Schools and clubs teach programming with small controller modules, but beginners lose interest if all they can do is blink a lamp. They need a kit for a small robot car that follows a line of black tape across a white floor. A learner of twelve should put it together in a lesson with a screwdriver, pliers and cutters, from soldered boards. They should be able to see all of its workings and tell at a glance what the car senses.

It carries an Arduino Nano, which must unplug for use in other lessons. The module is 43.2 x 17.8 mm, with two rows of 15 pins at 2.54 mm, 15.24 mm apart, and a mini-B USB port at one end that must be reachable on the car. Schools won't manage chargers, so it runs on throwaway cells from any shop, changed without tools. Teachers also want to add at least three three-wire sensors later. The car is used indoors and stored in shallow trays.

| Target | Value |
|---|---|
| Volume | 2,000 kits a year |
| Parts cost, without cells | 25 euro at most |
| Size, ready to run | 180 long, 165 wide, 70 mm high at most |
| Mass, ready to run | 250 g at most, for small-packet post |
| Supply | 9 V nominal |
| Line | 19 mm tape, bends down to 150 mm radius |
| Speed on a straight, fresh cells | 0.5 m/s at least |
| Driving time per set of cells | 30 minutes at least |
| Floor joints | up to 1 mm high |
| Hand load, car on its wheels | 20 N down on any plug-in part, switch or cell |

---

**What the line asks of the car**

The car must sense which way it is leaving the tape, turn tightly and stay light. Positions below are measured from the axle, along the plate.

The sensors should lead the axle, so that a bend is seen early, but not by too much. With the sensor row 120 mm ahead and held on a 150 mm bend, the axle runs on √(150² − 120²) = 90 mm. Half the track is 67 mm, so the inner wheel still turns forwards.

**Layout, weighed at the brief's limits**

| Choice | Taken | Turned down |
|---|---|---|
| Steering | two driven wheels at different speeds | steered axle: adds a servo and linkage to pay for and adjust |
| Third support | ball in a cup | swivel wheel: swings round on reversing and kicks the sensors sideways |
| Cells | one 9 V block, 45 g | six AA cells: about 138 g, which takes the car to 290 g |
| Main board | on standoffs, higher than motors and battery | on one level with them: ahead of the motors it leaves 10 mm of deck for wires, and behind them the car grows to 187 mm |
| Motors | on top of the plate | under it: the deck rises 13 mm, to 74 mm overall |

The plate leans 3° nose down, because the ball holds it lower than the axle does.

Two nylon standoffs hang under the tail as feet, 28 mm behind the axle. Without them, a 20 N push on the Nano's rear end, 19 mm behind the axle, would tip the car back until the plate's tail, 17 mm up, met the floor. The feet are 15 mm long and stop it after about 4°, with the push still 8 mm ahead of them.

**Drive: slip before stall**

The parts add up to about 200 g, with the mass centre some 26 mm ahead of the axle. The ball carries a third, which leaves 0.65 N on each wheel. At a friction of 1 the tyre slips at 0.65 N × 23 mm = 0.015 N m. A 6 V N20 gearmotor at 50:1 stalls at 0.049 N m, and the battery gives about three quarters of that, so the wheels slip first. Its 0.4 A stall current suits an L293D driver, rated at 600 mA a channel.

Of 7.8 V on the motor rail, the driver loses about 2.6 V. The remaining 5.2 V gives 260 rpm free and about 250 rpm rolling. On a 46 mm wheel that is 0.6 m/s.

**Holding a motor that has no feet**

Each can lies flat on an ear of the plate under two 2.5 mm cable ties. A bracket would add a piece and screws to a 25 euro kit. The open gearbox overhangs the ear by 7.5 mm.

About half of the car's weight hangs in these ties. A 20 N push over the power switch puts about 16 N on the near wheel. The can pivots on its inner end, and the outer tie sees about 26 N, against some 80 N for such a tie.

**Seeing the tape from the right height**

Three QRD1114 reflective sensors stand 20 mm apart. Their windows are 4 mm wide, which leaves 16 mm between them, so 19 mm tape can't hide in a gap. With the tape centred, both side sensors see white. One sensor could only follow an edge.

The sensor board lies on top of the nose, where its three indicator LEDs are visible. Its underside is 14 mm above the floor there, too high for these sensors. Spacers 6.5 mm long bring their faces down to 2.7 mm, or about 2.4 mm once the stretched tyres have lifted the axle. Two shoulder washers hold the board 2 mm off the plate, clear of its 1.5 mm solder tails, and one tie holds it down.

The row sits 2.3 mm left of the car's centreline, so the car runs that much to the right of the tape.

**A battery that slides out under the board**

The block lies crosswise ahead of the motors on two gel pads. Its top is 18 mm above the plate, and the main board's underside is at 25 mm. After the clip is pulled off, the block lifts 3 mm and slides out to the right. Standoffs 20 mm long would leave only 2 mm over it, too little for that lift.

Front standoffs would stand about 3 mm into the paths of the battery and its clip, so the board stands on two at its rear edge. It is 2 mm thick, which is twice as stiff as 1.6 mm.

The block is alkaline, with about 2 ohm inside. At a 0.8 A start it still gives 9 − 1.6 = 7.4 V, and the 5 V regulator needs 5.7 V. Zinc-carbon blocks, at 10 ohm or more, would sag too far.

**Made pieces**

| Piece | Material | Process | What the process asks |
|---|---|---|---|
| Chassis plate | 3 mm PETG | laser cutting | flat outline, slots at least 2.2 mm wide |
| Wheel hub, 2 | ABS | injection moulding | 1° draft, even walls, ejector pads |
| Tyre, 2 | natural rubber | compression moulding | parting at the crown |
| Caster body | PP | injection moulding | no undercut, so no slides |
| Main and sensor boards | FR4 | etched, soldered | drilled holes for the leaded parts |

Cost settles the plate. A mould 142 mm long would have to be paid back by 2,000 plates a year, and the laser needs none. Hubs and casters need ribs, seats and snaps that sheet can't give, and their moulds are small.

Motors, ball, standoffs, ties, terminals, chips and the Nano are bought.

**Wiring a learner can trace**

Five coloured jumpers run from the sensor board to the front screw terminals, bundled by one tie. The motor leads pass under the main board to its right edge. The battery leads rise to a larger terminal on the left. Three rear terminals and 16 spare 3 mm holes wait for added sensors. The slide switch cuts the motor rail, which USB doesn't feed.

**Assembly and service**

The workshop solders the boards and the motors' leads, snaps the ball into its cup, and presses each wheel on while its motor can be backed up.

The learner then works in this order:
1. Push the caster into the plate from below.
2. Tie on the motors, then the sensor board on its washers.
3. Fit the tail feet, standoffs, main board and Nano.
4. Stick down the pads and connect the clip's leads, then fit the battery and clip with the switch off.
5. Connect the jumpers and motor leads, and bundle the jumpers.

The Nano and both chips unplug. A motor comes off by cutting two ties and loosening two terminal screws.

**Check against the brief**

The model that follows still lacks the front feet called for below, and they hold up its release.

| Target | Verdict |
|---|---|
| 2,000 a year | met: 2,000 / 250 = 8 cars a working day, within reach of one laser and one mould for each moulded piece; moulds only for small pieces |
| 25 euro | not costed; served by the laser-cut plate, tied motors, slide-free caster mould and lack of a cover; the parts have to be priced for 2,000 kits before release |
| 180 x 165 x 70 mm | met: 161 x 146 x 61, over shaft ends and USB port |
| 250 g | met by estimate: about 200 g |
| 9 V, shop cells, no tools | met: one 9 V alkaline block, freed by hand from its clip and gel pads |
| Nano unplugs, USB reachable | met: the capacitor below the socket is 7.7 mm high and leaves 4.9 mm, enough for a plug 3.9 + 2 × 4.9 = 13.7 mm thick; one 10.4 mm high would leave 2.2 mm and stop plugs over 8.3 mm |
| Three added sensors | met: three three-way terminals, and 0.35 − 0.15 = 0.2 A to spare on the 5 V rail |
| Built by a learner in a lesson | to be tested for time; the three tools suffice if the screwdriver has a slotted and a cross tip |
| Workings and sensing in view | met but for the insides of the motor cans, which the buyer has to be asked about: no cover, open gears, an LED for each sensor |
| Tape and bends | geometry fits; to be tested with the steering software |
| 0.5 m/s | to be tested; 0.6 expected on a fresh block, less on a worn one |
| 30 minutes | to be tested; 550 mAh / 0.42 A = 1.3 h on paper, but the block gives less at that current |
| 1 mm joints | clearance met without the front feet: the lowest edges, the tail feet's, are 1.3 mm up, or about 2 mm once the stretched tyres have lifted the axle; to be checked with the front feet, which must hang low too: the sensors' front edges are 2.3 mm up and 45 mm ahead of the ball, so a foot at the plate's edge, 31 mm ahead, lands first only if it is less than 2.3 × 31/45 = 1.6 mm up; the climb is to be tested, as the ball needs 0.66 N × tan 39° = 0.5 N plus friction, out of 1.3 N of grip |
| 20 N by hand | missed on the sensor board's jumpers and chip: they plug in about 25 mm ahead of the ball, so the push tips the car onto its sensors; elsewhere to be tested, as the bought gearbox's joint to its can has no rating. The tail feet catch a push on the Nano's rear end. Feet under the plate's nose, more than 1 mm off the floor, must catch the push in front before the sensors touch; their places and heights have to be worked out, and they will lower the ramp limit |

Weak spots, all still open:
- The low sensors limit the car to ramps of about 3°, and to less once the front feet are on. Whether any course is steeper is a question for the buyer.
- The sensor board's front edge is the first thing to hit a wall, and one tie holds the board. A hit at 0.6 m/s has to be tested, and a bumper or second tie added if the board shifts.
- Only 1.5 mm of plate lies outside the outer tie slots. Acrylic may crack there if the car falls from a desk, and a broken edge can cut a child, so the plate is PETG, which is much tougher and can also be laser-cut; it bends more, so its sag under the hand load has to be tested, as has such a fall.
- The main board flexes when the Nano is pushed in, so a finger under its front edge helps. A 20 N push on the Nano's front end, 43 mm ahead of the standoffs, puts about 0.9 N m on them. The stress in board, studs and plate must be worked out before release, and the joint stiffened if it is too high.

design.py (build123d, millimetres) builds the pieces and their assembly, and ends with product, the parts list, where each made piece names the folder of its shop programs. Its other words: bodies: what moves as one, the first standing still; joins: how the copies of a body hold; joints: a tree, each at 0 in the pose drawn; holds_by: the pair that keeps a setting, or hand, or load; stops: copies that meet at the end of a range; couples: gears, screws, belts and cables; rolls: how it runs on the floor; cables: drawn only; order: each copy with the way it comes from, and how far; show: about six seconds of the product at work; along: threaded on before the wire is fixed; in_place: wound, tied or threaded where it sits; yearly: how many are made in a year; spec: the ratings, loads, sizes and flows of such a product; drives: what moves each axis. Part 1 of 2:

FILE: design.py
"""Line follower robot kit: two gearmotors, a ball caster and three floor sensors on a PETG plate.

The nose points to -x and the robot's left is -y. The deck frame lies on the plate's top face, under the axle.
"""
import math

from build123d import *


# ---------------------------------------------------------------- chassis plate
PLATE_T = 3
PLATE_HALF = [(-108.5, 32), (-96.5, 39), (-51.5, 38), (-20, 45.5), (-12, 56), (12, 56), (19, 45.5), (33.5, 35)]
WINDOW_X, WINDOW_L, WINDOW_W, WINDOW_CORNER = -26.5, 43, 20, 3.5
CASTER_X, CASTER_HOLE = -77.5, 12.2
STANDOFF_X, STANDOFF_Y, SCREW_HOLE = 19, 36.5, 3.2
FOOT_X, FOOT_Y = 28, 29.5
NOSE_TIE_X, NOSE_TIE_Y, NOSE_TIE_HOLE = -105, 10, 4
SLOT_X, SLOT_YS, SLOT_L = 9.3, (47.7, 53), 3
SLOT_W = 2.2  # wide enough for the laser in 3 mm sheet
SPARE_HOLE = 3
SPARE_PAIRS = [(-103.5, 24.5), (-99, 33), (-44.5, 24), (9.5, 12)]
SPARE_SINGLES = [(-24.5, 26.5), (-26, -20.5), (26, 12), (26, -15.5), (-14.5, 29.5), (-14.5, -33), (4, 36.5), (9, -24)]

# ---------------------------------------------------------------- wheel, along z from the rim's open end
WHEEL_R, WHEEL_Y = 23, 63
HUB_W, DISC_D, DISC_T, DISC_FLAT_D, DISC_EDGE = 9.2, 42, 2, 37, 1.2
RIM_D, RIM_T = 38.6, 1.3
BOSS_D, BOSS_Z = 6.4, 1.7
SPOKES, VENT_D, VENT_CIRCLE = 8, 4, 25
RIB_T, RIB_Z, ROOT_R = 1.1, 4, 0.4
EJECTOR_D, EJECTOR_CIRCLE = 2, 29
DRAFT = 1
BORE_PLAY, LEAD_IN, CRUSH_RAMP = 0.06, 0.4, 1
BORE_GRIP, CRUSH_R, CRUSH_L = 0.2, 0.25, 4  # three crush ribs grip the shaft by twice the moulding's scatter
TYRE_W, TYRE_CROWN, TYRE_SHOULDER, TYRE_REBATE = 8.4, 0.2, 1.2, 42.4
SEAM_W, SEAM_H = 0.3, 0.1
TYRE_STRETCH = 1.2  # 3% on the rim
WHEEL_TURN = {"left": -17.5, "right": -4}

# ---------------------------------------------------------------- caster, along z from the plate's underside
STEM_D, STEM_TIP_D, STEM_L, STEM_BORE = 12, 11.8, 9, 10
STEM_GRIP, STEM_RIBS, STEM_RIB_L = 0.25, 3, 2  # crush ribs take up the scatter of laser and mould: about 20 N pushes it home
COLLAR_D, COLLAR_T = 14, 1.2
CUP_D, CUP_MOUTH_D, CUP_L = 11.4, 11.1, 8.5
BALL_D, BALL_Z = 9, -6.5
CUP_BORE, SEAT_HOLE, SEAT_TOP, SEAT_PLAY = 9.3, 5.4, -1.9, 0.03
HOOK_GRIP, HOOK_W, HOOK_LAND, HOOK_RISE = 0.25, 2.6, 0.35, 0.7  # two hooks keep the ball, which snaps in with about 20 N
HOOK_CREST, HOOK_ROOT, HOOK_Z = BALL_D / 2 - HOOK_GRIP, CUP_BORE / 2 + 0.1, HOOK_LAND - CUP_L
SHUT_OFF = 3  # draft of the seat's slot, through which the hooks are moulded
SEAT_APEX = BALL_Z + (BALL_D / 2 + SEAT_PLAY) * math.sqrt(2)  # where the 45 degree seat meets the axis

# ---------------------------------------------------------------- N20 gearmotor, along z from the gearbox face
MOTOR_Y = 63.5
MOTOR_W, MOTOR_H, GEARBOX_L, CAN_L, CAP_T = 12, 10, 9, 13.8, 1.2
CAN_END = -GEARBOX_L - CAN_L
CAP_END = CAN_END - CAP_T
CAN_WALL, ROTOR_SHAFT, COMMUTATOR_D, BRUSH_Z = 0.5, 1, 2, -21.2
TAB_X, TAB_L = 4.3, 1.8
SHAFT_D, SHAFT_FLAT, SHAFT_L, SHAFT_SHOULDER = 3, 2.5, 9.3, 1.2  # the N20's 3 mm D shaft
CHEEK_T, CHEEK_ZS = 0.8, (-9, -5.8, -0.8)
POST_D, POST_AT = 2.2, (4.7, 3.7)
FACE_SCREW_X = 4.5
GEAR_MODULE, GEAR_PIN, JOURNAL_D, RUN = 0.15, 0.8, 1.2, 0.04
STAGES = [(12, 30), (12, 30), (11, 31), (11, 31)]  # pinion and wheel, rotor first: 49.6 to 1
GEAR_CENTRES = GEAR_MODULE * sum(STAGES[0]) / 2
PIN_A, PIN_B = [(GEAR_CENTRES * math.cos(math.radians(a)), GEAR_CENTRES * math.sin(math.radians(a))) for a in (-52, 8)]
ARBORS = [(0, 0), PIN_A, PIN_B, PIN_A, (0, 0)]  # rotor, three compound gears, output shaft
GEAR_SPANS = {1: (-8.1, -7.3, -5.9), 2: (-7, -6.2, -3.6), 3: (-4.9, -3.9, -0.9)}  # wheel from, wheel to, pinion to

# ---------------------------------------------------------------- ties, standoffs, battery
TIE_W, TIE_T, TIE_HEAD, TIE_HEAD_H = 2.5, 1, 4.6, 3.6
STANDOFF_AF, STANDOFF_L, STUD_L, STANDOFF_TAP, THREAD = 4.7, 25, 6, 8, 3
SCREW_L, NUT_AF, NUT_H = 6, 5.5, 2.4
FOOT_AF, FOOT_L = 5.5, 15  # the tail feet stay 1.3 over the floor, and catch a push on the Nano's rear end
WASHER_D, WASHER_T, SPIGOT_D, SPIGOT_L = 7, 2, 3.8, 2.5  # M3 shoulder washers seat the sensor board clear of its solder tails
BATTERY_X, BATTERY_BASE_Y = -40.5, 23
BATTERY_W, BATTERY_H, BATTERY_L, BATTERY_R, BATTERY_RIM = 26, 17, 44.5, 2.5, 1.5  # IEC 6LR61 and 6F22 jacket
SNAP_PITCH, SNAP_D, SNAP_H, SNAP_GAP = 12.7, 5.75, 3.2, 3.7  # IEC miniature snap fasteners
SNAPS = [(s * SNAP_PITCH / 2, 0) for s in (1, -1)]  # the battery's stud and crown
SNAP_PLATE_T, RIVET_D, RIVET_HEAD_D, RIVET_HEAD_T = 1.4, 2.5, 4, 0.3
CLIP_L, CLIP_W, CLIP_T, CLIP_NECK_W, CLIP_NECK_L = 26.5, 14, 2.6, 6, 9.5
CLIP_SEAM_W, CLIP_SEAM_T = 0.6, 0.4
PAD_L, PAD_W, PAD_T, PAD_Y = 20, 9, 1, 15.5

# ---------------------------------------------------------------- boards: parts at (x, y, angle) from the board's centre
BOARD_T, PITCH, DIP_ROWS, LEAD_TAIL = 1.6, 2.54, 7.62, 1.5
LEAD_HOLES = {"chip": 0.8, "led": 0.9, "header": 1, "terminal": 1.2}
MAIN_L, MAIN_W, MAIN_R, MAIN_HOLES_L = 54, 80, 3.5, 47
MAIN_T = 2  # stiff enough to overhang its two standoffs
MAIN_HOLES = [(sx * MAIN_HOLES_L / 2, sy * STANDOFF_Y) for sx in (-1, 1) for sy in (-1, 1)]
MAIN_X = STANDOFF_X - MAIN_HOLES_L / 2
TERMINAL_YS = [1.2 + 12.2 * k for k in range(3)]
LINE_TERMINALS = {f"J{2 + k}": (-18, y, 0) for k, y in enumerate(TERMINAL_YS)}
OBJECT_TERMINALS = {f"J{5 + k}": (17, y, 180) for k, y in enumerate(TERMINAL_YS)}
MOTOR_TERMINALS = {"J8": (-10.6, 31.4, -90), "J9": (7.8, 31.4, -90)}  # right motor, left motor
SUPPLY_TERMINAL = (15.6, -31, 90)
NANO = (1.7, -15, -90)
DRIVER = (-1.4, 24, 180)
MODE_SWITCH = (4.3, 6.4, 90)
POWER_SWITCH = (3.6, -35.2, 0)
START_BUTTON = (-6.2, -32.3, 90)
STATUS_LEDS = {f"D{4 + k}": (-24, -22.4 - 4 * k, 0) for k in range(3)}
INPUT_CAPACITOR, RAIL_CAPACITOR = (-7.5, -15, 0), (-22, -10, 90)
BUZZER, START_HEADER, REGULATOR = (-6.9, 3.4, 90), (-15, -34, 90), (13, -15, 180)
SINK_VIA_D, SINK_VIA_RING, SINK_VIA_PITCH = 0.5, 0.9, 1.2  # vias round the regulator's tab lead its heat to the underside
SINK_VIA_ROWS = {(9.3, -10.1, 0): 3, (13.6, -11.2, 90): 3, (15.8, -13.7, 0): 3, (11.2, -18.6, 90): 3, (19.2, -14.7, 0): 2, (17.6, -19.4, 90): 2}
MAIN_CHIP_PARTS = {
    "D1": (6.8, -28.5, -90), "D2": (1.5, -28.5, -90), "D3": (-11.5, 12, 0), "Q1": (-5.5, 11.8, 0),
    "F1": (3.4, -12, 90), "F2": (0.6, -17.8, 90),
    "R13": (5.8, -11.4, -90), "R14": (0, -11.9, 0),  # under the Nano
    "R1": (-11.5, -4.3, 0), "R2": (-24.2, -18.4, 0), "R3": (-20, -18.4, 180), "R4": (-19.5, -26.5, 90), "R5": (-15.4, -28.2, 90),
    "R6": (11, 13.5, 90), "R7": (8, 17, 90), "R8": (10.5, 22, 90),
    "D7": (-16.5, 37.6, 0), "D8": (-5, 37.6, 0), "D9": (2.5, 37.6, 0), "D10": (14.5, 37.6, 0),
    "R9": (-17.5, 33.6, 0), "R10": (-9.5, 37.6, 0), "R11": (7, 37.6, 0), "R12": (16.5, 33.6, 0),
    "C3": (-8.6, 16.4, 90), "C4": (-1.2, 35.6, 0), "C5": (20.7, -17.3, -90), "C6": (20.9, -12.4, -90), "C7": (12, -20.1, 0)}

SENSOR_L, SENSOR_W, SENSOR_R, SENSOR_X, SENSOR_Y = 31, 61, 2, -111.5, -1
SENSOR_TIE_HOLES = [(NOSE_TIE_X - SENSOR_X, s * NOSE_TIE_Y - SENSOR_Y) for s in (-1, 1)]
LINE_SENSORS = {f"U{2 + k}": (-9, -21.3 + 20 * k, 0) for k in range(3)}  # left, middle, right
SENSOR_LEDS = {f"D{1 + k}": (2.1, 14 + 6.5 * k, 0) for k in range(3)}
LED_RESISTORS = {f"R{7 + k}": (9.4, 15.2 + 5.8 * k, 180) for k in range(3)}
EMITTER_RESISTORS = {"R1": (-7.4, -17, 0), "R2": (-6, 5, 0), "R3": (-7.4, 24.4, 0)}
LOAD_RESISTORS = {"R4": (-7.4, -27, 0), "R5": (-6, -7.7, 0), "R6": (-7.4, 10.1, 0)}
INVERTER = (7.2, -20.3, 180)
SENSOR_HEADER = (9.2, 1, 180)
TEST_PADS = [(3.4, -5.6), (3.4, -0.6)]
SENSOR_CAPACITOR = (-0.6, -22.4, 90)  # on the underside

# ---------------------------------------------------------------- parts on the boards
SIGNAL = dict(pitch=3.5, front=3, back=3.5, height=8.5, top=3.8, knee=4.6, mouth=2.7, screw=2, thread=0.4, pin=0.9)  # 3.5 mm screw terminal
POWER = dict(pitch=5, front=3.6, back=3.8, height=10, top=5, knee=6, mouth=3.7, screw=2.5, thread=0.45, pin=1)  # 5 mm screw terminal
CAGE_Z, CAGE_FLOOR, CAGE_MOUTH = 0.8, 1.6, 1.6
DOVETAIL_X, DOVETAIL_W, DOVETAIL_H = -1.8, 0.8, 0.25
POST_SQ, CONTACT_GRIP = 0.64, 0.04
NANO_L, NANO_W, NANO_ROWS, NANO_PINS = 43.2, 17.8, 15.24, 15
SOCKET_H, HEADER_H, HEADER_PIN = 8.5, 2.5, 6
NANO_Z = SOCKET_H + HEADER_H
NANO_TOP = NANO_Z + BOARD_T
NANO_CHIP_Y, NANO_CHIP, NANO_RESET_Y, NANO_LED_Y, NANO_USB_Y = -5.8, 7, 4, 11.1, -18.3
NANO_BRIDGE_Y, NANO_REGULATOR_Y, NANO_UNDERSIDE = -9, 12.5, 1.6
INPUT_CAN, RAIL_CAN = (10, 7.7), (6.3, 7.7)  # diameter and height; the low cans stay 1.7 under the Nano's USB bridge and 4.9 under its USB socket
DIP_SOCKET_W, DIP_SOCKET_H, DIP_W, DIP_T, DIP_LIFT = 10, 3.6, 6.4, 3.3, 0.5
MODE_W, MODE_L, MODE_H, MODE_KNOB, MODE_THROW = 9.8, 9.1, 5.5, 1.8, 2.2
SWITCH_L, SWITCH_W, SWITCH_H, SWITCH_KNOB, SWITCH_THROW = 8.6, 3.6, 3.6, 1.5, 2
BUTTON_SQ, BUTTON_H, KEY_D, KEY_TRAVEL = 6, 2.3, 3, 0.25
KEY_FLANGE_D, KEY_FLANGE_T = 3.8, 0.4
SENSOR_CASE, SENSOR_LEADS = (4.4, 6.1, 4.6), (2.1, 2.54)
SENSOR_DROP, SPACER_D = 6.5, 5  # spacers lower the sensors into their working range, 2.7 over the floor, so they show under the board
SHELL_SQ, SHELL_L, SHELL_GAP, JUMPER_PIN = 2.5, 14, 4.3, 5.8
# terminal, pole and splay of the male shells: minus, plus, left, middle, right
JUMPER_ENDS = [("J2", 0, -10), ("J2", 1, -7), ("J2", 2, -4), ("J3", 2, -4), ("J4", 2, 16)]
WIRE_D, STRIP_AT = 1.3, 1.4
BUNDLE_AT, BUNDLE_TURN, BUNDLE_TILT = (-68.5, -19.5, 16.5), 30, 30

# ---------------------------------------------------------------- frames: the plate leans until the ball meets the floor
BALL_DROP = MOTOR_H / 2 + PLATE_T - BALL_Z
LEAN = math.degrees(math.asin((WHEEL_R - BALL_D / 2) / math.hypot(CASTER_X, BALL_DROP)) - math.atan2(BALL_DROP, -CASTER_X))
AXLE = Pos(0, 0, WHEEL_R) * Rot(0, -LEAN, 0)
DECK = AXLE * Pos(0, 0, -MOTOR_H / 2)
MAIN = DECK * Pos(MAIN_X, 0, STANDOFF_L + MAIN_T)
SENSOR = DECK * Pos(SENSOR_X, SENSOR_Y, WASHER_T + BOARD_T)
CASTER = DECK * Pos(CASTER_X, 0, -PLATE_T)
BATTERY = DECK * Pos(BATTERY_X, BATTERY_BASE_Y, PAD_T + BATTERY_H / 2) * Rot(90, 0, 0)
CLIP = BATTERY * Pos(0, 0, BATTERY_L + SNAP_GAP)
MOTORS = {side: AXLE * Rot(0, 0, turn) * Rot(90, 0, 0) * Pos(0, 0, MOTOR_Y) for side, turn in (("left", 0), ("right", 180))}


def seat(board, place):
    """A part's frame on a board's top face."""
    x, y, angle = place
    return board * Pos(x, y) * Rot(0, 0, angle)


def arbor(side, k):
    """The frame of arbor k of a gear train, turned as its wheel stands."""
    turns = math.prod(-wheel / pinion for pinion, wheel in STAGES[k:])
    return MOTORS[side] * Pos(*ARBORS[k]) * Rot(0, 0, WHEEL_TURN[side] * turns)


def row(count, pitch=PITCH, x=0):
    """Evenly spaced points along y, about the origin."""
    return [(x, pitch * (k - (count - 1) / 2)) for k in range(count)]


def two_rows(count, apart):
    return row(count, x=-apart / 2) + row(count, x=apart / 2)


def on_board(place, points):
    """Points of a part, in its board's coordinates."""
    x, y, angle = place
    return [tuple((Pos(x, y) * Rot(0, 0, angle) * Pos(*p)).position)[:2] for p in points]


LED_LEADS = [(-PITCH / 2, 0), (PITCH / 2, 0)]
SWITCH_LEADS = [(k * PITCH, 0) for k in (-1, 0, 1)]
QRD_LEADS = [(sx * SENSOR_LEADS[0] / 2, sy * SENSOR_LEADS[1] / 2) for sx, sy in ((-1, -1), (-1, 1), (1, 1), (1, -1))]  # collector, emitter, anode, cathode
THREE_WAY = {**LINE_TERMINALS, **OBJECT_TERMINALS}
TAIL_Z = -BOARD_T - LEAD_TAIL


# ================================================================ made pieces
TIE_SLOTS = [(sx * SLOT_X, sy * y) for sy in (-1, 1) for sx in (-1, 1) for y in SLOT_YS]
PLATE_OUTLINE = [(x, -y) for x, y in PLATE_HALF] + PLATE_HALF[::-1]
PLATE_HOLES = {
    "spare holes": (SPARE_HOLE, [(x, s * y) for x, y in SPARE_PAIRS for s in (-1, 1)] + SPARE_SINGLES),
    "standoff holes": (SCREW_HOLE, [(STANDOFF_X, s * STANDOFF_Y) for s in (-1, 1)]),
    "foot holes": (SCREW_HOLE, [(FOOT_X, s * FOOT_Y) for s in (-1, 1)]),
    "nose tie holes": (NOSE_TIE_HOLE, [(NOSE_TIE_X, s * NOSE_TIE_Y) for s in (-1, 1)]),
    "caster hole": (CASTER_HOLE, [(CASTER_X, 0)])}


def make_chassis_plate():
    """Laser-cut PETG; the top face lies at z = 0."""
    with BuildPart() as plate:
        with BuildSketch():
            Polygon(*PLATE_OUTLINE, align=None)
        extrude(amount=-PLATE_T)
        with BuildSketch() as window:
            with Locations((WINDOW_X, 0)):
                Rectangle(WINDOW_L, WINDOW_W)
            chamfer(window.vertices(), WINDOW_CORNER)
        extrude(amount=-PLATE_T, mode=Mode.SUBTRACT)
        with BuildSketch():
            with Locations(*TIE_SLOTS):
                Rectangle(SLOT_W, SLOT_L)
        extrude(amount=-PLATE_T, mode=Mode.SUBTRACT)
        for diameter, centres in PLATE_HOLES.values():
            with Locations(*centres):
                Hole(diameter / 2)
    return plate.part


def d_section(diameter, across):
    with BuildSketch() as section:
        Circle(diameter / 2)
        with Locations((0, across - diameter / 2)):
            Rectangle(diameter, diameter, align=(Align.CENTER, Align.MIN), mode=Mode.SUBTRACT)
    return section.sketch


def crush_rib(radius, length):
    """A round rib along z, which runs out in a ramp."""
    with BuildPart() as rib:
        with BuildSketch(Plane.XZ):
            Polygon((0, 0), (radius, 0), (radius, length - CRUSH_RAMP), (radius / 5, length), (0, length), align=None)
        revolve(axis=Axis.Z)
    return rib.part


def make_wheel_hub():
    """Moulded ABS: a vented disc that is the tyre's flange, a rim, a boss and eight ribs."""
    web = HUB_W - DISC_T
    slope = math.tan(math.radians(DRAFT))
    with BuildPart() as hub:
        with BuildSketch(Plane.XZ):
            Polygon((0, BOSS_Z), (BOSS_D / 2, BOSS_Z), (BOSS_D / 2 + slope * (web - BOSS_Z), web),
                    (RIM_D / 2 - RIM_T - slope * web, web), (RIM_D / 2 - RIM_T, 0), (RIM_D / 2 - LEAD_IN, 0),
                    (RIM_D / 2, LEAD_IN), (RIM_D / 2 + slope * web, web), (DISC_D / 2, web),
                    (DISC_D / 2 - slope * DISC_EDGE, web + DISC_EDGE), (DISC_FLAT_D / 2, HUB_W), (0, HUB_W), align=None)
        revolve(axis=Axis.Z)
        with BuildSketch(Plane.XY.offset(web)):
            with PolarLocations((BOSS_D + RIM_D - 2 * RIM_T) / 4, SPOKES, start_angle=180 / SPOKES):
                Rectangle((RIM_D - BOSS_D) / 2 - RIM_T + 1, RIB_T)
        extrude(amount=RIB_Z - web, taper=DRAFT)
        floors = [f for f in hub.faces().filter_by(Plane.XY) if abs(f.center().Z - web) < 1e-6]
        fillet([e for f in floors for e in f.edges() if e.length < math.pi * (DISC_D + RIM_D) / 2], ROOT_R)
        with BuildSketch(Plane.XY.offset(web)):  # pads for the ejector pins, on every other rib
            with PolarLocations(EJECTOR_CIRCLE / 2, SPOKES // 2, start_angle=180 / SPOKES):
                Circle(EJECTOR_D / 2)
        extrude(amount=RIB_Z - web, taper=DRAFT)
        with BuildSketch(Plane.XY.offset(web)):
            with PolarLocations(VENT_CIRCLE / 2, SPOKES):
                Circle(VENT_D / 2)
        extrude(amount=DISC_T, taper=-DRAFT, mode=Mode.SUBTRACT)
        # for the N20's 3 mm D shaft: the flat drives, the ribs hold
        extrude(d_section(SHAFT_D + BORE_PLAY, SHAFT_FLAT + BORE_PLAY), amount=HUB_W, mode=Mode.SUBTRACT)
        chamfer(hub.faces().filter_by(Plane.XY).sort_by(Axis.Z)[1].inner_wires()[0].edges(), LEAD_IN)
        with Locations((0, 0, HUB_W)):
            with PolarLocations((SHAFT_D - BORE_GRIP) / 2 + CRUSH_R, 2, start_angle=210, angular_range=240):
                add(crush_rib(CRUSH_R, CRUSH_L), rotation=(180, 0, 0))
            with Locations((0, SHAFT_FLAT - (SHAFT_D + BORE_GRIP) / 2 + CRUSH_R)):
                add(crush_rib(CRUSH_R, CRUSH_L), rotation=(180, 0, 0))
    return hub.part


def make_tyre():
    """Moulded rubber, crowned from its parting seam, stretched over the rim and rebated for the disc."""
    bore, crown = (RIM_D - TYRE_STRETCH) / 2, WHEEL_R - SEAM_H
    seam = [(r, (TYRE_W + s * SEAM_W) / 2) for r, s in ((crown, -1), (WHEEL_R, -1), (WHEEL_R, 1), (crown, 1))]
    with BuildPart() as tyre:
        with BuildSketch(Plane.XZ) as section:
            Polygon((bore, 0), (crown - TYRE_CROWN, 0), *seam, (crown - TYRE_CROWN, TYRE_W),
                    (TYRE_REBATE / 2 + 0.1, TYRE_W), (TYRE_REBATE / 2, HUB_W - DISC_T), (bore, HUB_W - DISC_T), align=None)
            fillet(section.vertices().group_by(Axis.X)[-3], TYRE_SHOULDER)
            fillet(section.vertices().group_by(Axis.X)[0], 0.5)
        revolve(axis=Axis.Z)
    return tyre.part


def hook_sector(profile):
    """What a profile sweeps about z, within the width of the caster's two hooks."""
    with BuildPart() as sector:
        with BuildSketch(Plane.XZ):
            Polygon(*profile, align=None)
        revolve(axis=Axis.Z)
        with BuildSketch(Plane.XY.offset(-CUP_L)):
            Rectangle(HOOK_W, 2 * COLLAR_D)
        extrude(amount=CUP_L, taper=-SHUT_OFF, mode=Mode.INTERSECT)
    return sector.part


def seat_slot():
    """The room over the hooks, which runs up through the seat into the stem."""
    return hook_sector([(0, HOOK_Z), (HOOK_CREST, HOOK_Z), (HOOK_ROOT, HOOK_Z + HOOK_RISE), (HOOK_ROOT + 0.08, 0), (0, 0)])


def make_caster_body():
    """Moulded PP: a stem that is pushed into the plate, a collar that bears the load, and a cup with a cone seat, which springs oval as the ball passes its hooks."""
    slope, seat_edge = math.tan(math.radians(DRAFT)), (CUP_BORE / 2, SEAT_APEX - CUP_BORE / 2)
    with BuildPart() as body:
        with BuildSketch(Plane.XZ) as section:
            Polygon((STEM_BORE / 2 + slope * STEM_L, STEM_L), (STEM_TIP_D / 2, STEM_L),
                    (STEM_D / 2, 0), (COLLAR_D / 2, 0), (COLLAR_D / 2 - slope * COLLAR_T, -COLLAR_T),
                    (CUP_D / 2, -COLLAR_T), (CUP_MOUTH_D / 2, -CUP_L), (CUP_BORE / 2 + slope * (seat_edge[1] + CUP_L), -CUP_L),
                    seat_edge, (SEAT_HOLE / 2, SEAT_APEX - SEAT_HOLE / 2), (SEAT_HOLE / 2 + 0.02, SEAT_TOP),
                    (STEM_BORE / 2 - 0.8, SEAT_TOP), (STEM_BORE / 2, 0), align=None)
            inner_corners = ((CUP_D / 2, -COLLAR_T), (STEM_BORE / 2 - 0.8, SEAT_TOP), seat_edge)
            fillet([section.vertices().sort_by_distance(corner)[0] for corner in inner_corners], ROOT_R)
            chamfer(section.vertices().sort_by_distance((STEM_TIP_D / 2, STEM_L))[0], LEAD_IN / 2)
        revolve(axis=Axis.Z)
        add(hook_sector([(HOOK_CREST + 0.01, -CUP_L), (HOOK_ROOT + 0.2, -CUP_L), (HOOK_ROOT + 0.2, HOOK_Z + 2 * HOOK_RISE), (HOOK_CREST, HOOK_Z)]))
        add(seat_slot(), mode=Mode.SUBTRACT)
        with PolarLocations((CASTER_HOLE + STEM_GRIP) / 2 - CRUSH_R, STEM_RIBS, start_angle=60):
            add(crush_rib(CRUSH_R, STEM_RIB_L))
    return body.part


def make_main_board():
    """The bare board, with the holes of the parts that are pieces of their own."""
    with BuildPart() as board:
        with BuildSketch():
            RectangleRounded(MAIN_L, MAIN_W, MAIN_R)
        extrude(amount=MAIN_T)
        with Locations(*MAIN_HOLES):
            Hole(SCREW_HOLE / 2)
        with Locations(*[p for at in THREE_WAY.values() for p in on_board(at, row(3, SIGNAL["pitch"]))],
                       *[p for at in MOTOR_TERMINALS.values() for p in on_board(at, row(2, SIGNAL["pitch"]))],
                       *on_board(SUPPLY_TERMINAL, row(2, POWER["pitch"]))):
            Hole(LEAD_HOLES["terminal"] / 2)
        with Locations(*on_board(NANO, two_rows(NANO_PINS, NANO_ROWS))):
            Hole(LEAD_HOLES["header"] / 2)
        with Locations(*[p for at in STATUS_LEDS.values() for p in on_board(at, LED_LEADS)]):
            Hole(LEAD_HOLES["led"] / 2)
        with Locations(*on_board(DRIVER, two_rows(8, DIP_ROWS)), *on_board(MODE_SWITCH, two_rows(3, DIP_ROWS)), *on_board(POWER_SWITCH, SWITCH_LEADS)):
            Hole(LEAD_HOLES["chip"] / 2)
    return board.part


def make_sensor_board():
    with BuildPart() as board:
        with BuildSketch():
            RectangleRounded(SENSOR_L, SENSOR_W, SENSOR_R)
        extrude(amount=BOARD_T)
        with Locations(*SENSOR_TIE_HOLES):
            Hole(SCREW_HOLE / 2)
        with Locations(*on_board(SENSOR_HEADER, row(5))):
            Hole(LEAD_HOLES["header"] / 2)
        with Locations(*[p for at in SENSOR_LEDS.values() for p in on_board(at, LED_LEADS)]):
            Hole(LEAD_HOLES["led"] / 2)
        with Locations(*on_board(INVERTER, two_rows(7, DIP_ROWS)), *[p for at in LINE_SENSORS.values() for p in on_board(at, QRD_LEADS)]):
            Hole(LEAD_HOLES["chip"] / 2)
    return board.part


# ================================================================ bought: the gearmotor
def can_section(inset=0):
    """The flat-sided outline of the motor."""
    with BuildSketch() as section:
        Circle(MOTOR_W / 2 - inset)
        Rectangle(MOTOR_W, MOTOR_H - 2 * inset, mode=Mode.INTERSECT)
    return section.sketch


def spur(teeth, centre, mate, gap):
    """A 20 degree involute outline, with a tooth (or a gap) pointing from its centre to its mate's."""
    pitch_r = GEAR_MODULE * teeth / 2
    base, root, tip = pitch_r * math.cos(math.radians(20)), pitch_r - 1.25 * GEAR_MODULE, pitch_r + GEAR_MODULE
    involute = lambda r: math.tan(a := math.acos(min(base / r, 1))) - a
    half = lambda r: (math.pi * GEAR_MODULE / 2 - 0.015) / (2 * pitch_r) + involute(pitch_r) - involute(r)
    start = math.atan2(mate[1] - centre[1], mate[0] - centre[0]) + gap * math.pi / teeth
    flank = lambda k, s, radii: [(r * math.cos(a := start + 2 * math.pi * k / teeth + s * half(r)), r * math.sin(a)) for r in radii]
    with BuildSketch() as outline:
        with BuildLine():
            for k in range(teeth):
                up, down = flank(k, -1, (root, pitch_r, tip)), flank(k, 1, (tip, pitch_r, root))
                ThreePointArc(*up)
                Line(up[-1], down[0])
                ThreePointArc(*down)
                Line(down[-1], flank(k + 1, -1, (root,))[0])
        make_face()
    return outline.sketch


def pinion_on(k, z):
    return Pos(0, 0, z) * spur(STAGES[k][0], ARBORS[k], ARBORS[k + 1], gap=False)


def wheel_on(k, z):
    return Pos(0, 0, z) * spur(STAGES[k - 1][1], ARBORS[k], ARBORS[k - 1], gap=True)


def make_motor_can():
    with BuildPart() as can:
        extrude(Pos(0, 0, CAN_END) * can_section(), amount=CAN_L)
        fillet(can.edges().filter_by(Axis.Z), 0.8)
        fillet(can.edges().group_by(Axis.Z)[-1], 0.4)
        extrude(Pos(0, 0, CAN_END) * can_section(CAN_WALL), amount=CAN_L - CAN_WALL, mode=Mode.SUBTRACT)
        with Locations((0, 0, -GEARBOX_L)):  # front bush
            Cylinder(1.6, 1.4, align=(Align.CENTER, Align.CENTER, Align.MAX))
            Hole((ROTOR_SHAFT + RUN) / 2)
            with GridLocations(2 * FACE_SCREW_X, 0, 2, 1):
                Hole(1.6 / 2, CAN_WALL)
        for s in (-1, 1):  # pressed ribs that space the magnets
            with BuildSketch(Plane.XZ.offset(s * MOTOR_H / 2)):
                with Locations((-2, CAN_END + CAN_L / 2), (2, CAN_END + CAN_L / 2)):
                    SlotOverall(4.8, 0.7, rotation=90)
            extrude(amount=-s * 0.2, mode=Mode.SUBTRACT)
        with Locations((0, MOTOR_H / 2 - CAN_WALL / 2, CAN_END)):  # notch for the cap's key
            Box(1.8, CAN_WALL, 1.6, align=(Align.CENTER, Align.CENTER, Align.MIN), mode=Mode.SUBTRACT)
        with BuildSketch(Plane.XY.offset(CAN_END)):  # notches beside the two lugs that are staked over the cap
            with GridLocations(MOTOR_W - CAN_WALL, 2.2, 2, 2):
                Rectangle(3 * CAN_WALL, 0.9)
        extrude(amount=0.8, mode=Mode.SUBTRACT)
    return can.part


def make_motor_end_cap():
    with BuildPart() as cap:
        extrude(Pos(0, 0, CAP_END) * can_section(), amount=CAP_T)
        fillet(cap.edges().filter_by(Axis.Z), 0.8)
        extrude(Pos(0, 0, CAN_END) * can_section(CAN_WALL), amount=0.8)
        with Locations((0, MOTOR_H / 2 - CAN_WALL / 2, CAN_END)):
            Box(1.8, CAN_WALL, 1.6, align=(Align.CENTER, Align.CENTER, Align.MIN))
        with BuildSketch(Plane.XY.offset(CAP_END)):
            Circle(2.5)
        extrude(amount=-1.1)
        Hole((ROTOR_SHAFT + RUN) / 2)
        with BuildSketch(Plane.XY.offset(CAP_END)):
            with GridLocations(2 * TAB_X, 0, 2, 1):
                Rectangle(0.3, 1.4)
        extrude(amount=CAP_T + 0.8, mode=Mode.SUBTRACT)
    return cap.part


def make_motor_magnet():
    with BuildPart() as magnet:
        with BuildSketch(Plane.XY.offset(-19.5)):
            Circle(MOTOR_W / 2 - CAN_WALL)
            Circle(4.2, mode=Mode.SUBTRACT)
            Polygon((0, 0), (MOTOR_W / 2, -MOTOR_W * 0.6), (MOTOR_W / 2, MOTOR_W * 0.6), align=None, mode=Mode.INTERSECT)
        extrude(amount=9)
    return magnet.part


def make_motor_brush():
    """A solder tab with an eye, and inside the can the leaf that lies on the commutator."""
    with BuildPart() as brush:
        with BuildSketch(Plane.YZ.offset(TAB_X)):
            with Locations((0, (CAP_END - TAB_L + BRUSH_Z + 0.7) / 2)):
                SlotOverall(BRUSH_Z + 0.7 - CAP_END + TAB_L, 1.4, rotation=90)
            with Locations((0, CAP_END - TAB_L + 0.7)):
                Circle(0.35, mode=Mode.SUBTRACT)
        extrude(amount=0.15, both=True)
        with BuildSketch(Plane.XY.offset(BRUSH_Z)):
            r = COMMUTATOR_D / 2
            Polygon((TAB_X, 0.4), (TAB_X, 0.6), (1.5, r + 0.15), (-0.8, r + 0.15), (-0.8, r), (1.5, r), align=None)
        extrude(amount=0.4, both=True)
    return brush.part


def pole_section():
    with BuildSketch() as section:
        Circle(4)
        Circle(3.4, mode=Mode.SUBTRACT)
        with PolarLocations(3.7, 3, start_angle=60):
            Rectangle(1.4, 1.2, mode=Mode.SUBTRACT)
        with PolarLocations(1.8, 3):
            Rectangle(3.6, 1.2)
        Circle(1.1)
    return section.sketch


def make_rotor():
    """Shaft, three-pole stack, commutator and pinion."""
    with BuildPart() as rotor:
        with BuildSketch(Plane.XY.offset(CAP_END - 0.9)):
            Circle(ROTOR_SHAFT / 2)
        extrude(amount=-GEARBOX_L - CAP_END + 1.2)
        extrude(Pos(0, 0, -18) * pole_section(), amount=6)
        with BuildSketch(Plane.XY.offset(CAN_END + 0.85)):
            Circle(COMMUTATOR_D / 2)
        extrude(amount=2.4)
        extrude(pinion_on(0, 0.05 - GEARBOX_L), amount=1.8)
    return rotor.part


def make_rotor_winding():
    with BuildPart() as winding:
        with BuildSketch(Plane.YZ.offset(1.3)):
            with Locations((0, -15)):
                RectangleRounded(3.2, 8, 1)
                Rectangle(1.2, 6, mode=Mode.SUBTRACT)
        coil = extrude(amount=1.6, mode=Mode.PRIVATE)
        with PolarLocations(0, 3):
            add(coil)
    return winding.part


def make_gearbox_frame():
    """Three brass cheeks on two posts, with the output bush."""
    with BuildPart() as frame:
        for z in CHEEK_ZS:
            with BuildSketch(Plane.XY.offset(z)):
                RectangleRounded(MOTOR_W, MOTOR_H, 0.8)
            extrude(amount=CHEEK_T)
        with BuildSketch():
            with Locations(POST_AT, (-POST_AT[0], -POST_AT[1])):
                Circle(POST_D / 2)
        extrude(amount=-GEARBOX_L)
        with BuildSketch():
            Circle(2)
        extrude(amount=0.7)
        with BuildSketch(Plane.XY.offset(CHEEK_ZS[1])):  # the second gear's pinion passes the middle cheek
            with Locations((PIN_B[0] + 2, PIN_B[1])):
                SlotCenterToCenter(4, 2.5)
        extrude(amount=CHEEK_T, mode=Mode.SUBTRACT)
        for z0, z1 in ((CHEEK_ZS[0] + CHEEK_T, GEAR_SPANS[2][0] - 0.1), (GEAR_SPANS[2][2] + 0.1, CHEEK_ZS[2])):  # its spacers
            with BuildSketch(Plane.XY.offset(z0)):
                with Locations(PIN_B):
                    Circle(0.6)
            extrude(amount=z1 - z0)
        with Locations(PIN_A, PIN_B):
            Hole(GEAR_PIN / 2)
        for z, d, depth in ((CHEEK_ZS[0], 2.6, CHEEK_T), (CHEEK_ZS[1], JOURNAL_D + RUN, CHEEK_T), (CHEEK_ZS[2], SHAFT_D + RUN, 2)):
            with BuildSketch(Plane.XY.offset(z)):
                Circle(d / 2)
                if z != CHEEK_ZS[1]:  # M1.6 holes, 9 apart
                    with GridLocations(2 * FACE_SCREW_X, 0, 2, 1):
                        Circle(1.6 / 2)
            extrude(amount=depth, mode=Mode.SUBTRACT)
    return frame.part


def make_gearbox_screw():
    with BuildPart() as screw:
        with BuildSketch(Plane.XY.offset(-GEARBOX_L - CAN_WALL)):
            Circle(1.6 / 2)
        extrude(amount=CAN_WALL + CHEEK_T)
        with BuildSketch(Plane.XY.offset(CHEEK_T - GEARBOX_L)):
            Circle(0.85)
        extrude(amount=0.5)
    return screw.part


def make_gear_pin():
    with BuildPart() as pin:
        Cylinder(GEAR_PIN / 2, GEARBOX_L, align=(Align.CENTER, Align.CENTER, Align.MAX))
    return pin.part


def compound_gear(k):
    wheel_from, wheel_to, pinion_to = GEAR_SPANS[k]
    with BuildPart() as gear:
        extrude(wheel_on(k, wheel_from), amount=wheel_to - wheel_from)
        extrude(pinion_on(k, wheel_to), amount=pinion_to - wheel_to)
        Hole((GEAR_PIN + RUN) / 2, GEARBOX_L)
    return gear.part


def make_first_gear():
    return compound_gear(1)


def make_second_gear():
    return compound_gear(2)


def make_third_gear():
    return compound_gear(3)


def make_output_shaft():
    with BuildPart() as shaft:
        with BuildSketch(Plane.XZ):
            Polygon((0, CHEEK_ZS[1]), (JOURNAL_D / 2, CHEEK_ZS[1]), (JOURNAL_D / 2, -3.2), (SHAFT_D / 2, -3.2), (SHAFT_D / 2, SHAFT_L - 0.3),
                    (SHAFT_D / 2 - 0.3, SHAFT_L), (0, SHAFT_L), align=None)
        revolve(axis=Axis.Z)
        extrude(wheel_on(4, -3.2), amount=2.3)
        with Locations((0, SHAFT_FLAT - SHAFT_D / 2, SHAFT_SHOULDER)):
            Box(SHAFT_D, SHAFT_D, SHAFT_L, align=(Align.CENTER, Align.MIN, Align.MIN), mode=Mode.SUBTRACT)
    return shaft.part


# ================================================================ bought: ties, fasteners, ball, battery
def tie(inside, head_at, tail_axis=Axis.Z):
    """A cable tie drawn tight round an outline in the XZ plane, with its head and the stub of its tail."""
    with BuildPart() as strap:
        with BuildSketch(Plane.XZ):
            add(inside)
            offset(amount=TIE_T)
            add(inside, mode=Mode.SUBTRACT)
        extrude(amount=TIE_W / 2, both=True)
        with Locations(head_at):
            Box(*(TIE_HEAD_H if along else TIE_HEAD for along in tail_axis.direction))
        face = strap.faces().sort_by(tail_axis)[0]
        fillet(face.edges(), 0.5)
        window = Plane(face.center(), x_dir=(0, 1, 0), z_dir=face.normal_at())
        with BuildSketch(window):
            Rectangle(TIE_W + 0.4, 2 * TIE_T + 0.4)
            Rectangle(TIE_W, TIE_T, mode=Mode.SUBTRACT)
        extrude(amount=-1, mode=Mode.SUBTRACT)
    return strap.part


def make_motor_tie():
    """Round the can and through two slots; z = 0 is the plate's top face."""
    x, shoulder = SLOT_X - SLOT_W / 2, math.sqrt(MOTOR_W**2 - MOTOR_H**2) / 2
    with BuildSketch() as inside:
        with BuildLine():
            Polyline((-x, 0), (-x, -PLATE_T), (x, -PLATE_T), (x, 0))
            TangentArc((x, 0), (shoulder, MOTOR_H), tangent=(0, 1))
            Line((shoulder, MOTOR_H), (-shoulder, MOTOR_H))
            TangentArc((-x, 0), (-shoulder, MOTOR_H), tangent=(0, 1))
        make_face()
    return tie(inside.sketch, (x + TIE_T / 2, 0, -PLATE_T - TIE_HEAD_H / 2))


def make_nose_tie():
    """Through the sensor board, both shoulder washers and the plate; the strap's edges bear on the holes."""
    top, low = (NOSE_TIE_Y - math.sqrt(hole**2 - TIE_W**2) / 2 for hole in (SCREW_HOLE, NOSE_TIE_HOLE))
    half = [(low, -PLATE_T), (top, -SPIGOT_L), (top, WASHER_T + BOARD_T)]
    with BuildSketch() as inside:
        Polygon(*half, *[(-x, z) for x, z in reversed(half)], align=None)
    return tie(inside.sketch, (low + TIE_T / 2, 0, -PLATE_T - TIE_HEAD_H / 2))


def make_shoulder_washer():
    """Its spigot sits in the plate's tie hole; z = 0 is the plate's top face."""
    with BuildPart() as washer:
        Cylinder(WASHER_D / 2, WASHER_T, align=(Align.CENTER, Align.CENTER, Align.MIN))
        Cylinder(SPIGOT_D / 2, SPIGOT_L, align=(Align.CENTER, Align.CENTER, Align.MAX))
        Hole(SCREW_HOLE / 2)
    return washer.part


def make_bundle_tie():
    """Round both strands of the jumper loop."""
    wide, high = 2 * WIRE_D + 0.6, 5 * WIRE_D + 0.6
    with BuildSketch() as inside:
        RectangleRounded(wide, high, 0.8)
    return tie(inside.sketch, (-wide / 2 - TIE_HEAD_H / 2, 0, -high / 2 + 0.5), Axis.X)


def hex_standoff(across, length):
    with BuildPart() as standoff:
        with BuildSketch():
            RegularPolygon(across / 2, 6, major_radius=False)
        extrude(amount=length)
        with BuildSketch():
            Circle(THREAD / 2)
        extrude(amount=-STUD_L)
        chamfer(standoff.edges().sort_by(Axis.Z)[0], 0.35)
        with Locations((0, 0, length)):
            CounterSinkHole(THREAD / 2, THREAD / 2 + 0.3, STANDOFF_TAP, 90)
    return standoff.part


def make_standoff():
    return hex_standoff(STANDOFF_AF, STANDOFF_L)


def make_tail_foot():
    return hex_standoff(FOOT_AF, FOOT_L)


def make_board_screw():
    with BuildPart() as screw:
        with BuildSketch(Plane.XZ):
            with BuildLine():
                Polyline((0, 2.4), (0, -SCREW_L), (THREAD / 2 - 0.35, -SCREW_L), (THREAD / 2, 0.35 - SCREW_L), (THREAD / 2, 0), (2.8, 0), (2.8, 1.1))
                TangentArc((0, 2.4), (2.8, 1.1), tangent=(1, 0))
            make_face()
        revolve(axis=Axis.Z)
        with BuildSketch(Plane.XY.offset(2.4)):
            Rectangle(3.2, 0.8)
            Rectangle(0.8, 3.2)
        extrude(amount=-1.5, mode=Mode.SUBTRACT)
    return screw.part


def make_nut():
    with BuildPart() as nut:
        Cylinder(3.2, NUT_H, align=(Align.CENTER, Align.CENTER, Align.MIN))
        chamfer(nut.edges().filter_by(GeomType.CIRCLE), 0.4)
        with BuildSketch():
            RegularPolygon(NUT_AF / 2, 6, major_radius=False)
        extrude(amount=NUT_H, mode=Mode.INTERSECT)
        Hole(THREAD / 2)
    return nut.part


def make_caster_ball():
    with BuildPart() as ball:
        Sphere(BALL_D / 2)
    return ball.part


def battery_end(z, inset=BATTERY_RIM - 0.6):
    with BuildSketch(Plane.XY.offset(z)) as end:
        RectangleRounded(BATTERY_W - 2 * inset, BATTERY_H - 2 * inset, BATTERY_R - inset)
    return end.sketch


def rivets(places, z=0, outward=1):
    """The shanks and heads behind snap fasteners that stand on a plate at z."""
    with BuildPart() as shanks:
        for diameter, depth, length in ((RIVET_D, 0, SNAP_PLATE_T), (RIVET_HEAD_D, SNAP_PLATE_T, RIVET_HEAD_T)):
            with BuildSketch(Plane.XY.offset(z - outward * depth)):
                with Locations(*places):
                    Circle(diameter / 2)
            extrude(amount=-outward * length)
    return shanks.part


def make_battery():
    """The steel jacket with its rolled rims, along z from the base."""
    with BuildPart() as battery:
        with BuildSketch():
            RectangleRounded(BATTERY_W, BATTERY_H, BATTERY_R)
        extrude(amount=BATTERY_L)
        fillet(battery.edges().group_by(Axis.Z)[0] + battery.edges().group_by(Axis.Z)[-1], 0.7)
        extrude(battery_end(0, BATTERY_RIM), amount=1.6, mode=Mode.SUBTRACT)
        extrude(battery_end(BATTERY_L, BATTERY_RIM), amount=-SNAP_PLATE_T - 2 * RIVET_HEAD_T, mode=Mode.SUBTRACT)
        add([make_battery_base(), make_battery_top()], mode=Mode.SUBTRACT)
    return battery.part


def make_battery_base():
    with BuildPart() as base:
        extrude(battery_end(1.2), amount=0.4)
    return base.part


def make_battery_top():
    with BuildPart() as top:
        extrude(battery_end(BATTERY_L - SNAP_PLATE_T), amount=SNAP_PLATE_T / 2)
        extrude(battery_end(BATTERY_L - SNAP_PLATE_T, BATTERY_RIM), amount=SNAP_PLATE_T)
        add(rivets(SNAPS, BATTERY_L), mode=Mode.SUBTRACT)
    return top.part


def snap_stud():
    with BuildPart() as stud:
        Cylinder(4, 0.4, align=(Align.CENTER, Align.CENTER, Align.MIN))
        Cylinder(SNAP_D / 2, SNAP_H, align=(Align.CENTER, Align.CENTER, Align.MIN))
        fillet(stud.edges().sort_by(Axis.Z)[-1], 0.5)
        with Locations((0, 0, SNAP_H)):
            Hole(2, SNAP_H - 0.6)
        add(rivets([(0, 0)]))
    return stud.part


def snap_crown():
    with BuildPart() as crown:
        with BuildSketch() as outline:
            RegularPolygon(3.9, 6, major_radius=False)
            fillet(outline.vertices(), 1.5)
        extrude(amount=SNAP_H)
        with Locations((0, 0, SNAP_H)):
            CounterSinkHole((SNAP_D - CONTACT_GRIP) / 2, SNAP_D / 2 + 0.4, 2 * SNAP_H - SNAP_GAP, 90)
        add(rivets([(0, 0)]))
    return crown.part


def make_battery_stud():
    return snap_stud()


def make_battery_crown():
    return snap_crown()


def make_clip_stud():
    return snap_stud()


def make_clip_crown():
    return snap_crown()


def make_battery_clip():
    """The vinyl cover of a T-type snap, whose neck lets the leads out upward."""
    with BuildPart() as clip:
        with BuildSketch() as outline:
            SlotOverall(CLIP_L, CLIP_W)
            Rectangle(CLIP_NECK_W, CLIP_NECK_L, align=(Align.CENTER, Align.MIN))
            fillet([v for v in outline.vertices() if abs(abs(v.X) - CLIP_NECK_W / 2) < 1e-6 and v.Y < CLIP_NECK_L], 2)
        extrude(amount=CLIP_T)
        fillet(clip.edges().group_by(Axis.Z)[-1], 1.2)
        with BuildSketch():  # the welded seam round its edge
            SlotOverall(CLIP_L + 2 * CLIP_SEAM_W, CLIP_W + 2 * CLIP_SEAM_W)
            Rectangle(CLIP_NECK_W + 4 * CLIP_SEAM_W, CLIP_NECK_L, align=(Align.CENTER, Align.MIN))
        extrude(amount=CLIP_SEAM_T)
        add(rivets(SNAPS, outward=-1), mode=Mode.SUBTRACT)
    return clip.part


def make_battery_pad():  # keeps the battery from sliding at a hard stop
    with BuildPart() as pad:
        Box(PAD_L, PAD_W, PAD_T, align=(Align.CENTER, Align.CENTER, Align.MIN))
    return pad.part


# ================================================================ bought: parts on the boards; z = 0 is the board's top face
def posts(points, size, z0, z1):
    """Straight pins or leads."""
    with BuildPart() as pins:
        with BuildSketch(Plane.XY.offset(z0)):
            with Locations(*points):
                Rectangle(*size)
        extrude(amount=z1 - z0)
    return pins.part


def terminal_housing(ways, pitch, front, back, height, top, knee, mouth, pin, **_):
    """Poles along y, wire mouths toward -x; a tongue at one end and a groove at the other link blocks in a row."""
    end = ways * pitch / 2 + 0.1
    with BuildPart() as housing:
        with BuildSketch(Plane.XZ):
            Polygon((-front, 0), (back, 0), (back, knee), (top / 2, height), (-top / 2, height), (-front, knee + 0.6), align=None)
        extrude(amount=end, both=True)
        fillet(housing.edges().group_by(Axis.Z)[-1], 0.3)
        with BuildSketch():
            with Locations(*row(ways, pitch, x=2 - front)):
                Rectangle(2 * front, mouth)
        extrude(amount=knee, mode=Mode.SUBTRACT)
        with BuildSketch():  # floor under the cages
            with Locations(*row(ways, pitch, x=0.2)):
                Rectangle(4, mouth)
            with Locations(*row(ways, pitch)):
                Circle(pin / 2, mode=Mode.SUBTRACT)
        extrude(amount=CAGE_Z)
        with Locations(*[(x, y, height) for x, y in row(ways, pitch)]):
            Hole(mouth / 2 - 0.05, height - knee + 0.5)
        add(posts([(DOVETAIL_X, -end)], (DOVETAIL_W, 2 * DOVETAIL_H), 0, knee + 1))
        add(posts([(DOVETAIL_X, end)], (DOVETAIL_W, 2 * DOVETAIL_H), 0, height), mode=Mode.SUBTRACT)
        add(posts(row(ways, pitch, x=back), (1, 1), CAGE_Z, CAGE_FLOOR + 0.4), mode=Mode.SUBTRACT)  # recesses in the back
    return housing.part


def terminal_clamp(knee, mouth, screw, pin, **_):
    """The tapped cage of one pole, with its solder pin."""
    with BuildPart() as clamp:
        with Locations((0.1, 0, CAGE_Z)):
            Box(3.8, mouth, knee - CAGE_Z, align=(Align.CENTER, Align.CENTER, Align.MIN))
        with Locations((0, 0, CAGE_FLOOR)):
            Box(5, mouth - 0.6, CAGE_MOUTH, align=(Align.CENTER, Align.CENTER, Align.MIN), mode=Mode.SUBTRACT)
        with Locations((0, 0, knee)):
            Hole(screw / 2, knee - CAGE_FLOOR)
        with BuildSketch(Plane.XY.offset(TAIL_Z)):
            Circle(pin / 2)
        extrude(amount=CAGE_Z - TAIL_Z)
    return clamp.part

def terminal_screw(height, knee, mouth, screw, **_):
    """A slotted screw, turned down onto the conductor."""
    tip, head, crown = CAGE_FLOOR + POST_SQ, knee + 1, height - 1.6
    with BuildPart() as slotted:
        with BuildSketch(Plane.XZ):
            Polygon((0, tip), (screw / 2, tip), (screw / 2, head), (mouth / 2 - 0.15, head), (mouth / 2 - 0.15, crown), (0, crown), align=None)
        revolve(axis=Axis.Z)
        with Locations((0, 0, crown)):
            Box(0.5, mouth, 1.2, mode=Mode.SUBTRACT)
    return slotted.part


def make_sensor_terminal():
    return terminal_housing(3, **SIGNAL)


def make_motor_terminal():
    return terminal_housing(2, **SIGNAL)


def make_supply_terminal():
    height = POWER["height"]
    with BuildPart() as housing:
        add(terminal_housing(2, **POWER))
        add(posts([(0, 0)], (POWER["top"] - 1, 0.5), height - 1, height), mode=Mode.SUBTRACT)  # slit between the poles
        add(posts(row(2, POWER["pitch"], x=POWER["back"] - 0.4), (1.6, 0.8), height - 3, height - 1.4), mode=Mode.SUBTRACT)  # probe windows
    return housing.part


def make_sensor_clamp():
    return terminal_clamp(**SIGNAL)


def make_motor_clamp():
    return terminal_clamp(**SIGNAL)


def make_supply_clamp():
    return terminal_clamp(**POWER)


def make_sensor_terminal_screw():
    return terminal_screw(**SIGNAL)


def make_motor_terminal_screw():
    return terminal_screw(**SIGNAL)


def make_supply_terminal_screw():
    return terminal_screw(**POWER)


def contacts(points, top, blade, depth):
    """Socket contacts that take a blade, each with its solder tail."""
    with BuildPart() as metal:
        add(posts(points, (1.4, 1.4), 0, top))
        add(posts(points, (0.4, 0.6), TAIL_Z, 0))
        add(posts(points, [side - CONTACT_GRIP for side in blade], top - depth, top), mode=Mode.SUBTRACT)
    return metal.part


def make_module_socket():
    with BuildPart() as socket:
        Box(PITCH, NANO_PINS * PITCH + 0.4, SOCKET_H, align=(Align.CENTER, Align.CENTER, Align.MIN))
        add(posts(row(NANO_PINS), (1.4, 1.4), 0, SOCKET_H - 0.8), mode=Mode.SUBTRACT)
        add(posts(row(NANO_PINS), (1, 1), 0, SOCKET_H), mode=Mode.SUBTRACT)
        add(posts(two_rows(NANO_PINS - 1, PITCH), (0.4, 0.4), 0, SOCKET_H), mode=Mode.SUBTRACT)  # grooves between the poles
    return socket.part


def make_module_contacts():
    return contacts(row(NANO_PINS), SOCKET_H - 0.8, (POST_SQ, POST_SQ), HEADER_PIN)


def header_strip(count, z):
    with BuildPart() as strip:
        with BuildSketch(Plane.XY.offset(z)):
            with Locations(*row(count)):
                Polygon(*[(s * x, s * y) for s in (1, -1) for x, y in ((1.25, -0.85), (1.25, 0.85), (0.8, PITCH / 2), (-0.8, PITCH / 2))], align=None)
                Rectangle(POST_SQ, POST_SQ, mode=Mode.SUBTRACT)
        extrude(amount=HEADER_H)
    return strip.part


NANO_ICSP = [(x, NANO_L / 2 - 1.3 - k * PITCH) for x in (-PITCH, 0, PITCH) for k in (0, 1)]


def make_nano_board():
    """Arduino Nano V3, with its USB end toward -y."""
    with BuildPart() as board:
        with BuildSketch(Plane.XY.offset(NANO_Z)):
            Rectangle(NANO_W, NANO_L)
            with GridLocations(NANO_ROWS, (NANO_PINS + 1) * PITCH, 2, 2):
                Circle(0.8, mode=Mode.SUBTRACT)
            with Locations(*two_rows(NANO_PINS, NANO_ROWS), *NANO_ICSP):
                Circle(0.5, mode=Mode.SUBTRACT)
        extrude(amount=BOARD_T)
    return board.part


def make_nano_header():
    return header_strip(NANO_PINS, SOCKET_H)


def make_nano_pins():
    with BuildPart() as pins:
        add(posts(row(NANO_PINS), (POST_SQ, POST_SQ), SOCKET_H - HEADER_PIN, NANO_TOP + 1.3))
        with Locations(*[(x, y, NANO_TOP) for x, y in row(NANO_PINS)]):  # solder fillets
            Cone(0.9, 0.5, 0.8, align=(Align.CENTER, Align.CENTER, Align.MIN))
    return pins.part


def make_nano_chips():
    with BuildPart() as chips:
        with BuildSketch(Plane.XY.offset(NANO_TOP)) as processor:
            with Locations((0, NANO_CHIP_Y)):
                Rectangle(NANO_CHIP, NANO_CHIP, rotation=45)
            chamfer(processor.vertices(), 0.3)
        extrude(amount=1.2)
        with BuildSketch(Plane.XY.offset(NANO_Z)):  # USB bridge and regulator
            with Locations((0, NANO_BRIDGE_Y)):
                Rectangle(3.9, 9.9)
            with Locations((0, NANO_REGULATOR_Y)):
                Rectangle(6.5, 3.5)
        extrude(amount=-NANO_UNDERSIDE)
    return chips.part


def make_nano_metalwork():
    """The processor's legs, the resonator, the reset switch's frame, chip resistors, solder tabs and the programming pads."""
    with BuildPart() as metal:
        with BuildSketch(Plane.XY.offset(NANO_TOP)):
            with Locations((0, NANO_CHIP_Y)):
                with PolarLocations(NANO_CHIP / 2 + 0.5, 4, start_angle=45):
                    with GridLocations(0, 0.8, 1, 8):
                        Rectangle(1, 0.4)
            with Locations(*[(y, NANO_LED_Y - 3.2) for _, y in row(4, 2.3)]):
                Rectangle(0.9, 1.6)
        extrude(amount=0.6)
        with BuildSketch(Plane.XY.offset(NANO_TOP)):
            with Locations((0, NANO_USB_Y + 1)):  # the USB socket's feet
                with GridLocations(9.2, 5.4, 2, 2):
                    Rectangle(1.5, 1.8)
            with Locations((0, NANO_USB_Y + 5.1)):  # its five tails
                with GridLocations(0.8, 0, 5, 1):
                    Rectangle(0.4, 1.2)
            with Locations((0, NANO_RESET_Y)):
                Rectangle(8.4, 1)
        extrude(amount=0.3)
        with BuildSketch(Plane.XY.offset(NANO_TOP)):
            with Locations((-4, -0.4)):
                RectangleRounded(1.3, 3.2, 0.3, rotation=-45)
        extrude(amount=1)
        with BuildSketch(Plane.XY.offset(NANO_TOP)):
            with Locations((0, NANO_RESET_Y)):
                Rectangle(6, 3.6)
        extrude(amount=1.8)
        with BuildSketch(Plane.XY.offset(NANO_TOP)):
            with Locations(*NANO_ICSP):
                Circle(0.9)
                Circle(0.5, mode=Mode.SUBTRACT)
        extrude(amount=0.15)
    return metal.part


def make_nano_key_and_lamps():
    with BuildPart() as parts:
        add(posts([(0, NANO_RESET_Y)], (3, 1.5), NANO_TOP + 1.8, NANO_TOP + 2.6))
        add(posts([(y, NANO_LED_Y) for _, y in row(4, 2.3)], (1.2, 2), NANO_TOP, NANO_TOP + 0.8))
    return parts.part


def make_nano_usb_socket():
    """USB mini-B receptacle."""
    half = [(3.1, 0), (3.1, 1.1), (3.85, 1.9), (3.85, 3.9)]
    with BuildPart() as socket:
        with BuildSketch(Plane.XZ.offset(4.5 - NANO_USB_Y)) as mouth:
            with Locations((0, NANO_TOP)):
                Polygon(*half, *[(-x, z) for x, z in reversed(half)], align=None)
            fillet(mouth.vertices(), 0.6)
        extrude(amount=-9)
        extrude(offset(mouth.sketch, -0.4, mode=Mode.PRIVATE), amount=-6.5, mode=Mode.SUBTRACT)
        with Locations((0, NANO_USB_Y - 0.5, NANO_TOP + 2.3)):  # tongue
            Box(5, 5.5, 1)
        with BuildSketch(Plane.XY.offset(NANO_TOP + 3.9)):  # slits round the retaining springs
            with Locations(*[(x, NANO_USB_Y - 1) for x in (-2.4, -1, 1, 2.4)]):
                Rectangle(0.45, 4)
            with Locations(*[(x, NANO_USB_Y - 2.8) for x in (-1.7, 1.7)]):
                Rectangle(1.4, 0.4)
            with Locations((0, NANO_USB_Y + 2.8)):
                Rectangle(3, 0.6)
        extrude(amount=-0.45, mode=Mode.SUBTRACT)
    return socket.part


def dip_socket(count):
    with BuildPart() as socket:
        with BuildSketch():
            Rectangle(DIP_SOCKET_W, count * PITCH)
            Rectangle(4, count * PITCH - 4, mode=Mode.SUBTRACT)
            with Locations((0, count * PITCH / 2)):
                Circle(1.1, mode=Mode.SUBTRACT)
            with Locations(*two_rows(count, DIP_ROWS)):
                Rectangle(1.4, 1.4, mode=Mode.SUBTRACT)
        extrude(amount=DIP_SOCKET_H)
    return socket.part


def dip_body(count):
    """Pin 1 lies at -x, +y, beside the notch."""
    middle, length = DIP_SOCKET_H + DIP_LIFT + DIP_T / 2, count * PITCH + (1.2 if count == 7 else -1)
    with BuildPart() as body:
        with BuildSketch(Plane.XY.offset(middle)):
            Rectangle(DIP_W, length)
        extrude(amount=DIP_T / 2, both=True, taper=7)
        with Locations((0, length / 2, middle + DIP_T / 2)):
            Hole(1, 0.8)
        with Locations((0, 2.2 - length / 2, middle + DIP_T / 2)):
            Hole(0.9, 0.15)
    return body.part


def dip_legs(count):
    middle = DIP_SOCKET_H + DIP_LIFT + DIP_T / 2
    shoulder = DIP_ROWS / 2 + 0.125 - DIP_W / 2
    with BuildPart() as legs:
        add(posts(two_rows(count, DIP_W + shoulder), (shoulder, 1.4), middle - 0.125, middle + 0.125))
        add(posts(two_rows(count, DIP_ROWS), (0.25, 1.4), DIP_SOCKET_H, middle))
        add(posts(two_rows(count, DIP_ROWS), (0.25, 0.5), 0.8, DIP_SOCKET_H))
    return legs.part


def make_driver_socket():
    return dip_socket(8)


def make_driver_contacts():
    return contacts(two_rows(8, DIP_ROWS), DIP_SOCKET_H - 0.4, (0.25, 0.5), 2.6)


def make_driver_chip():
    return dip_body(8)


def make_driver_legs():
    return dip_legs(8)


def make_inverter_socket():
    return dip_socket(7)
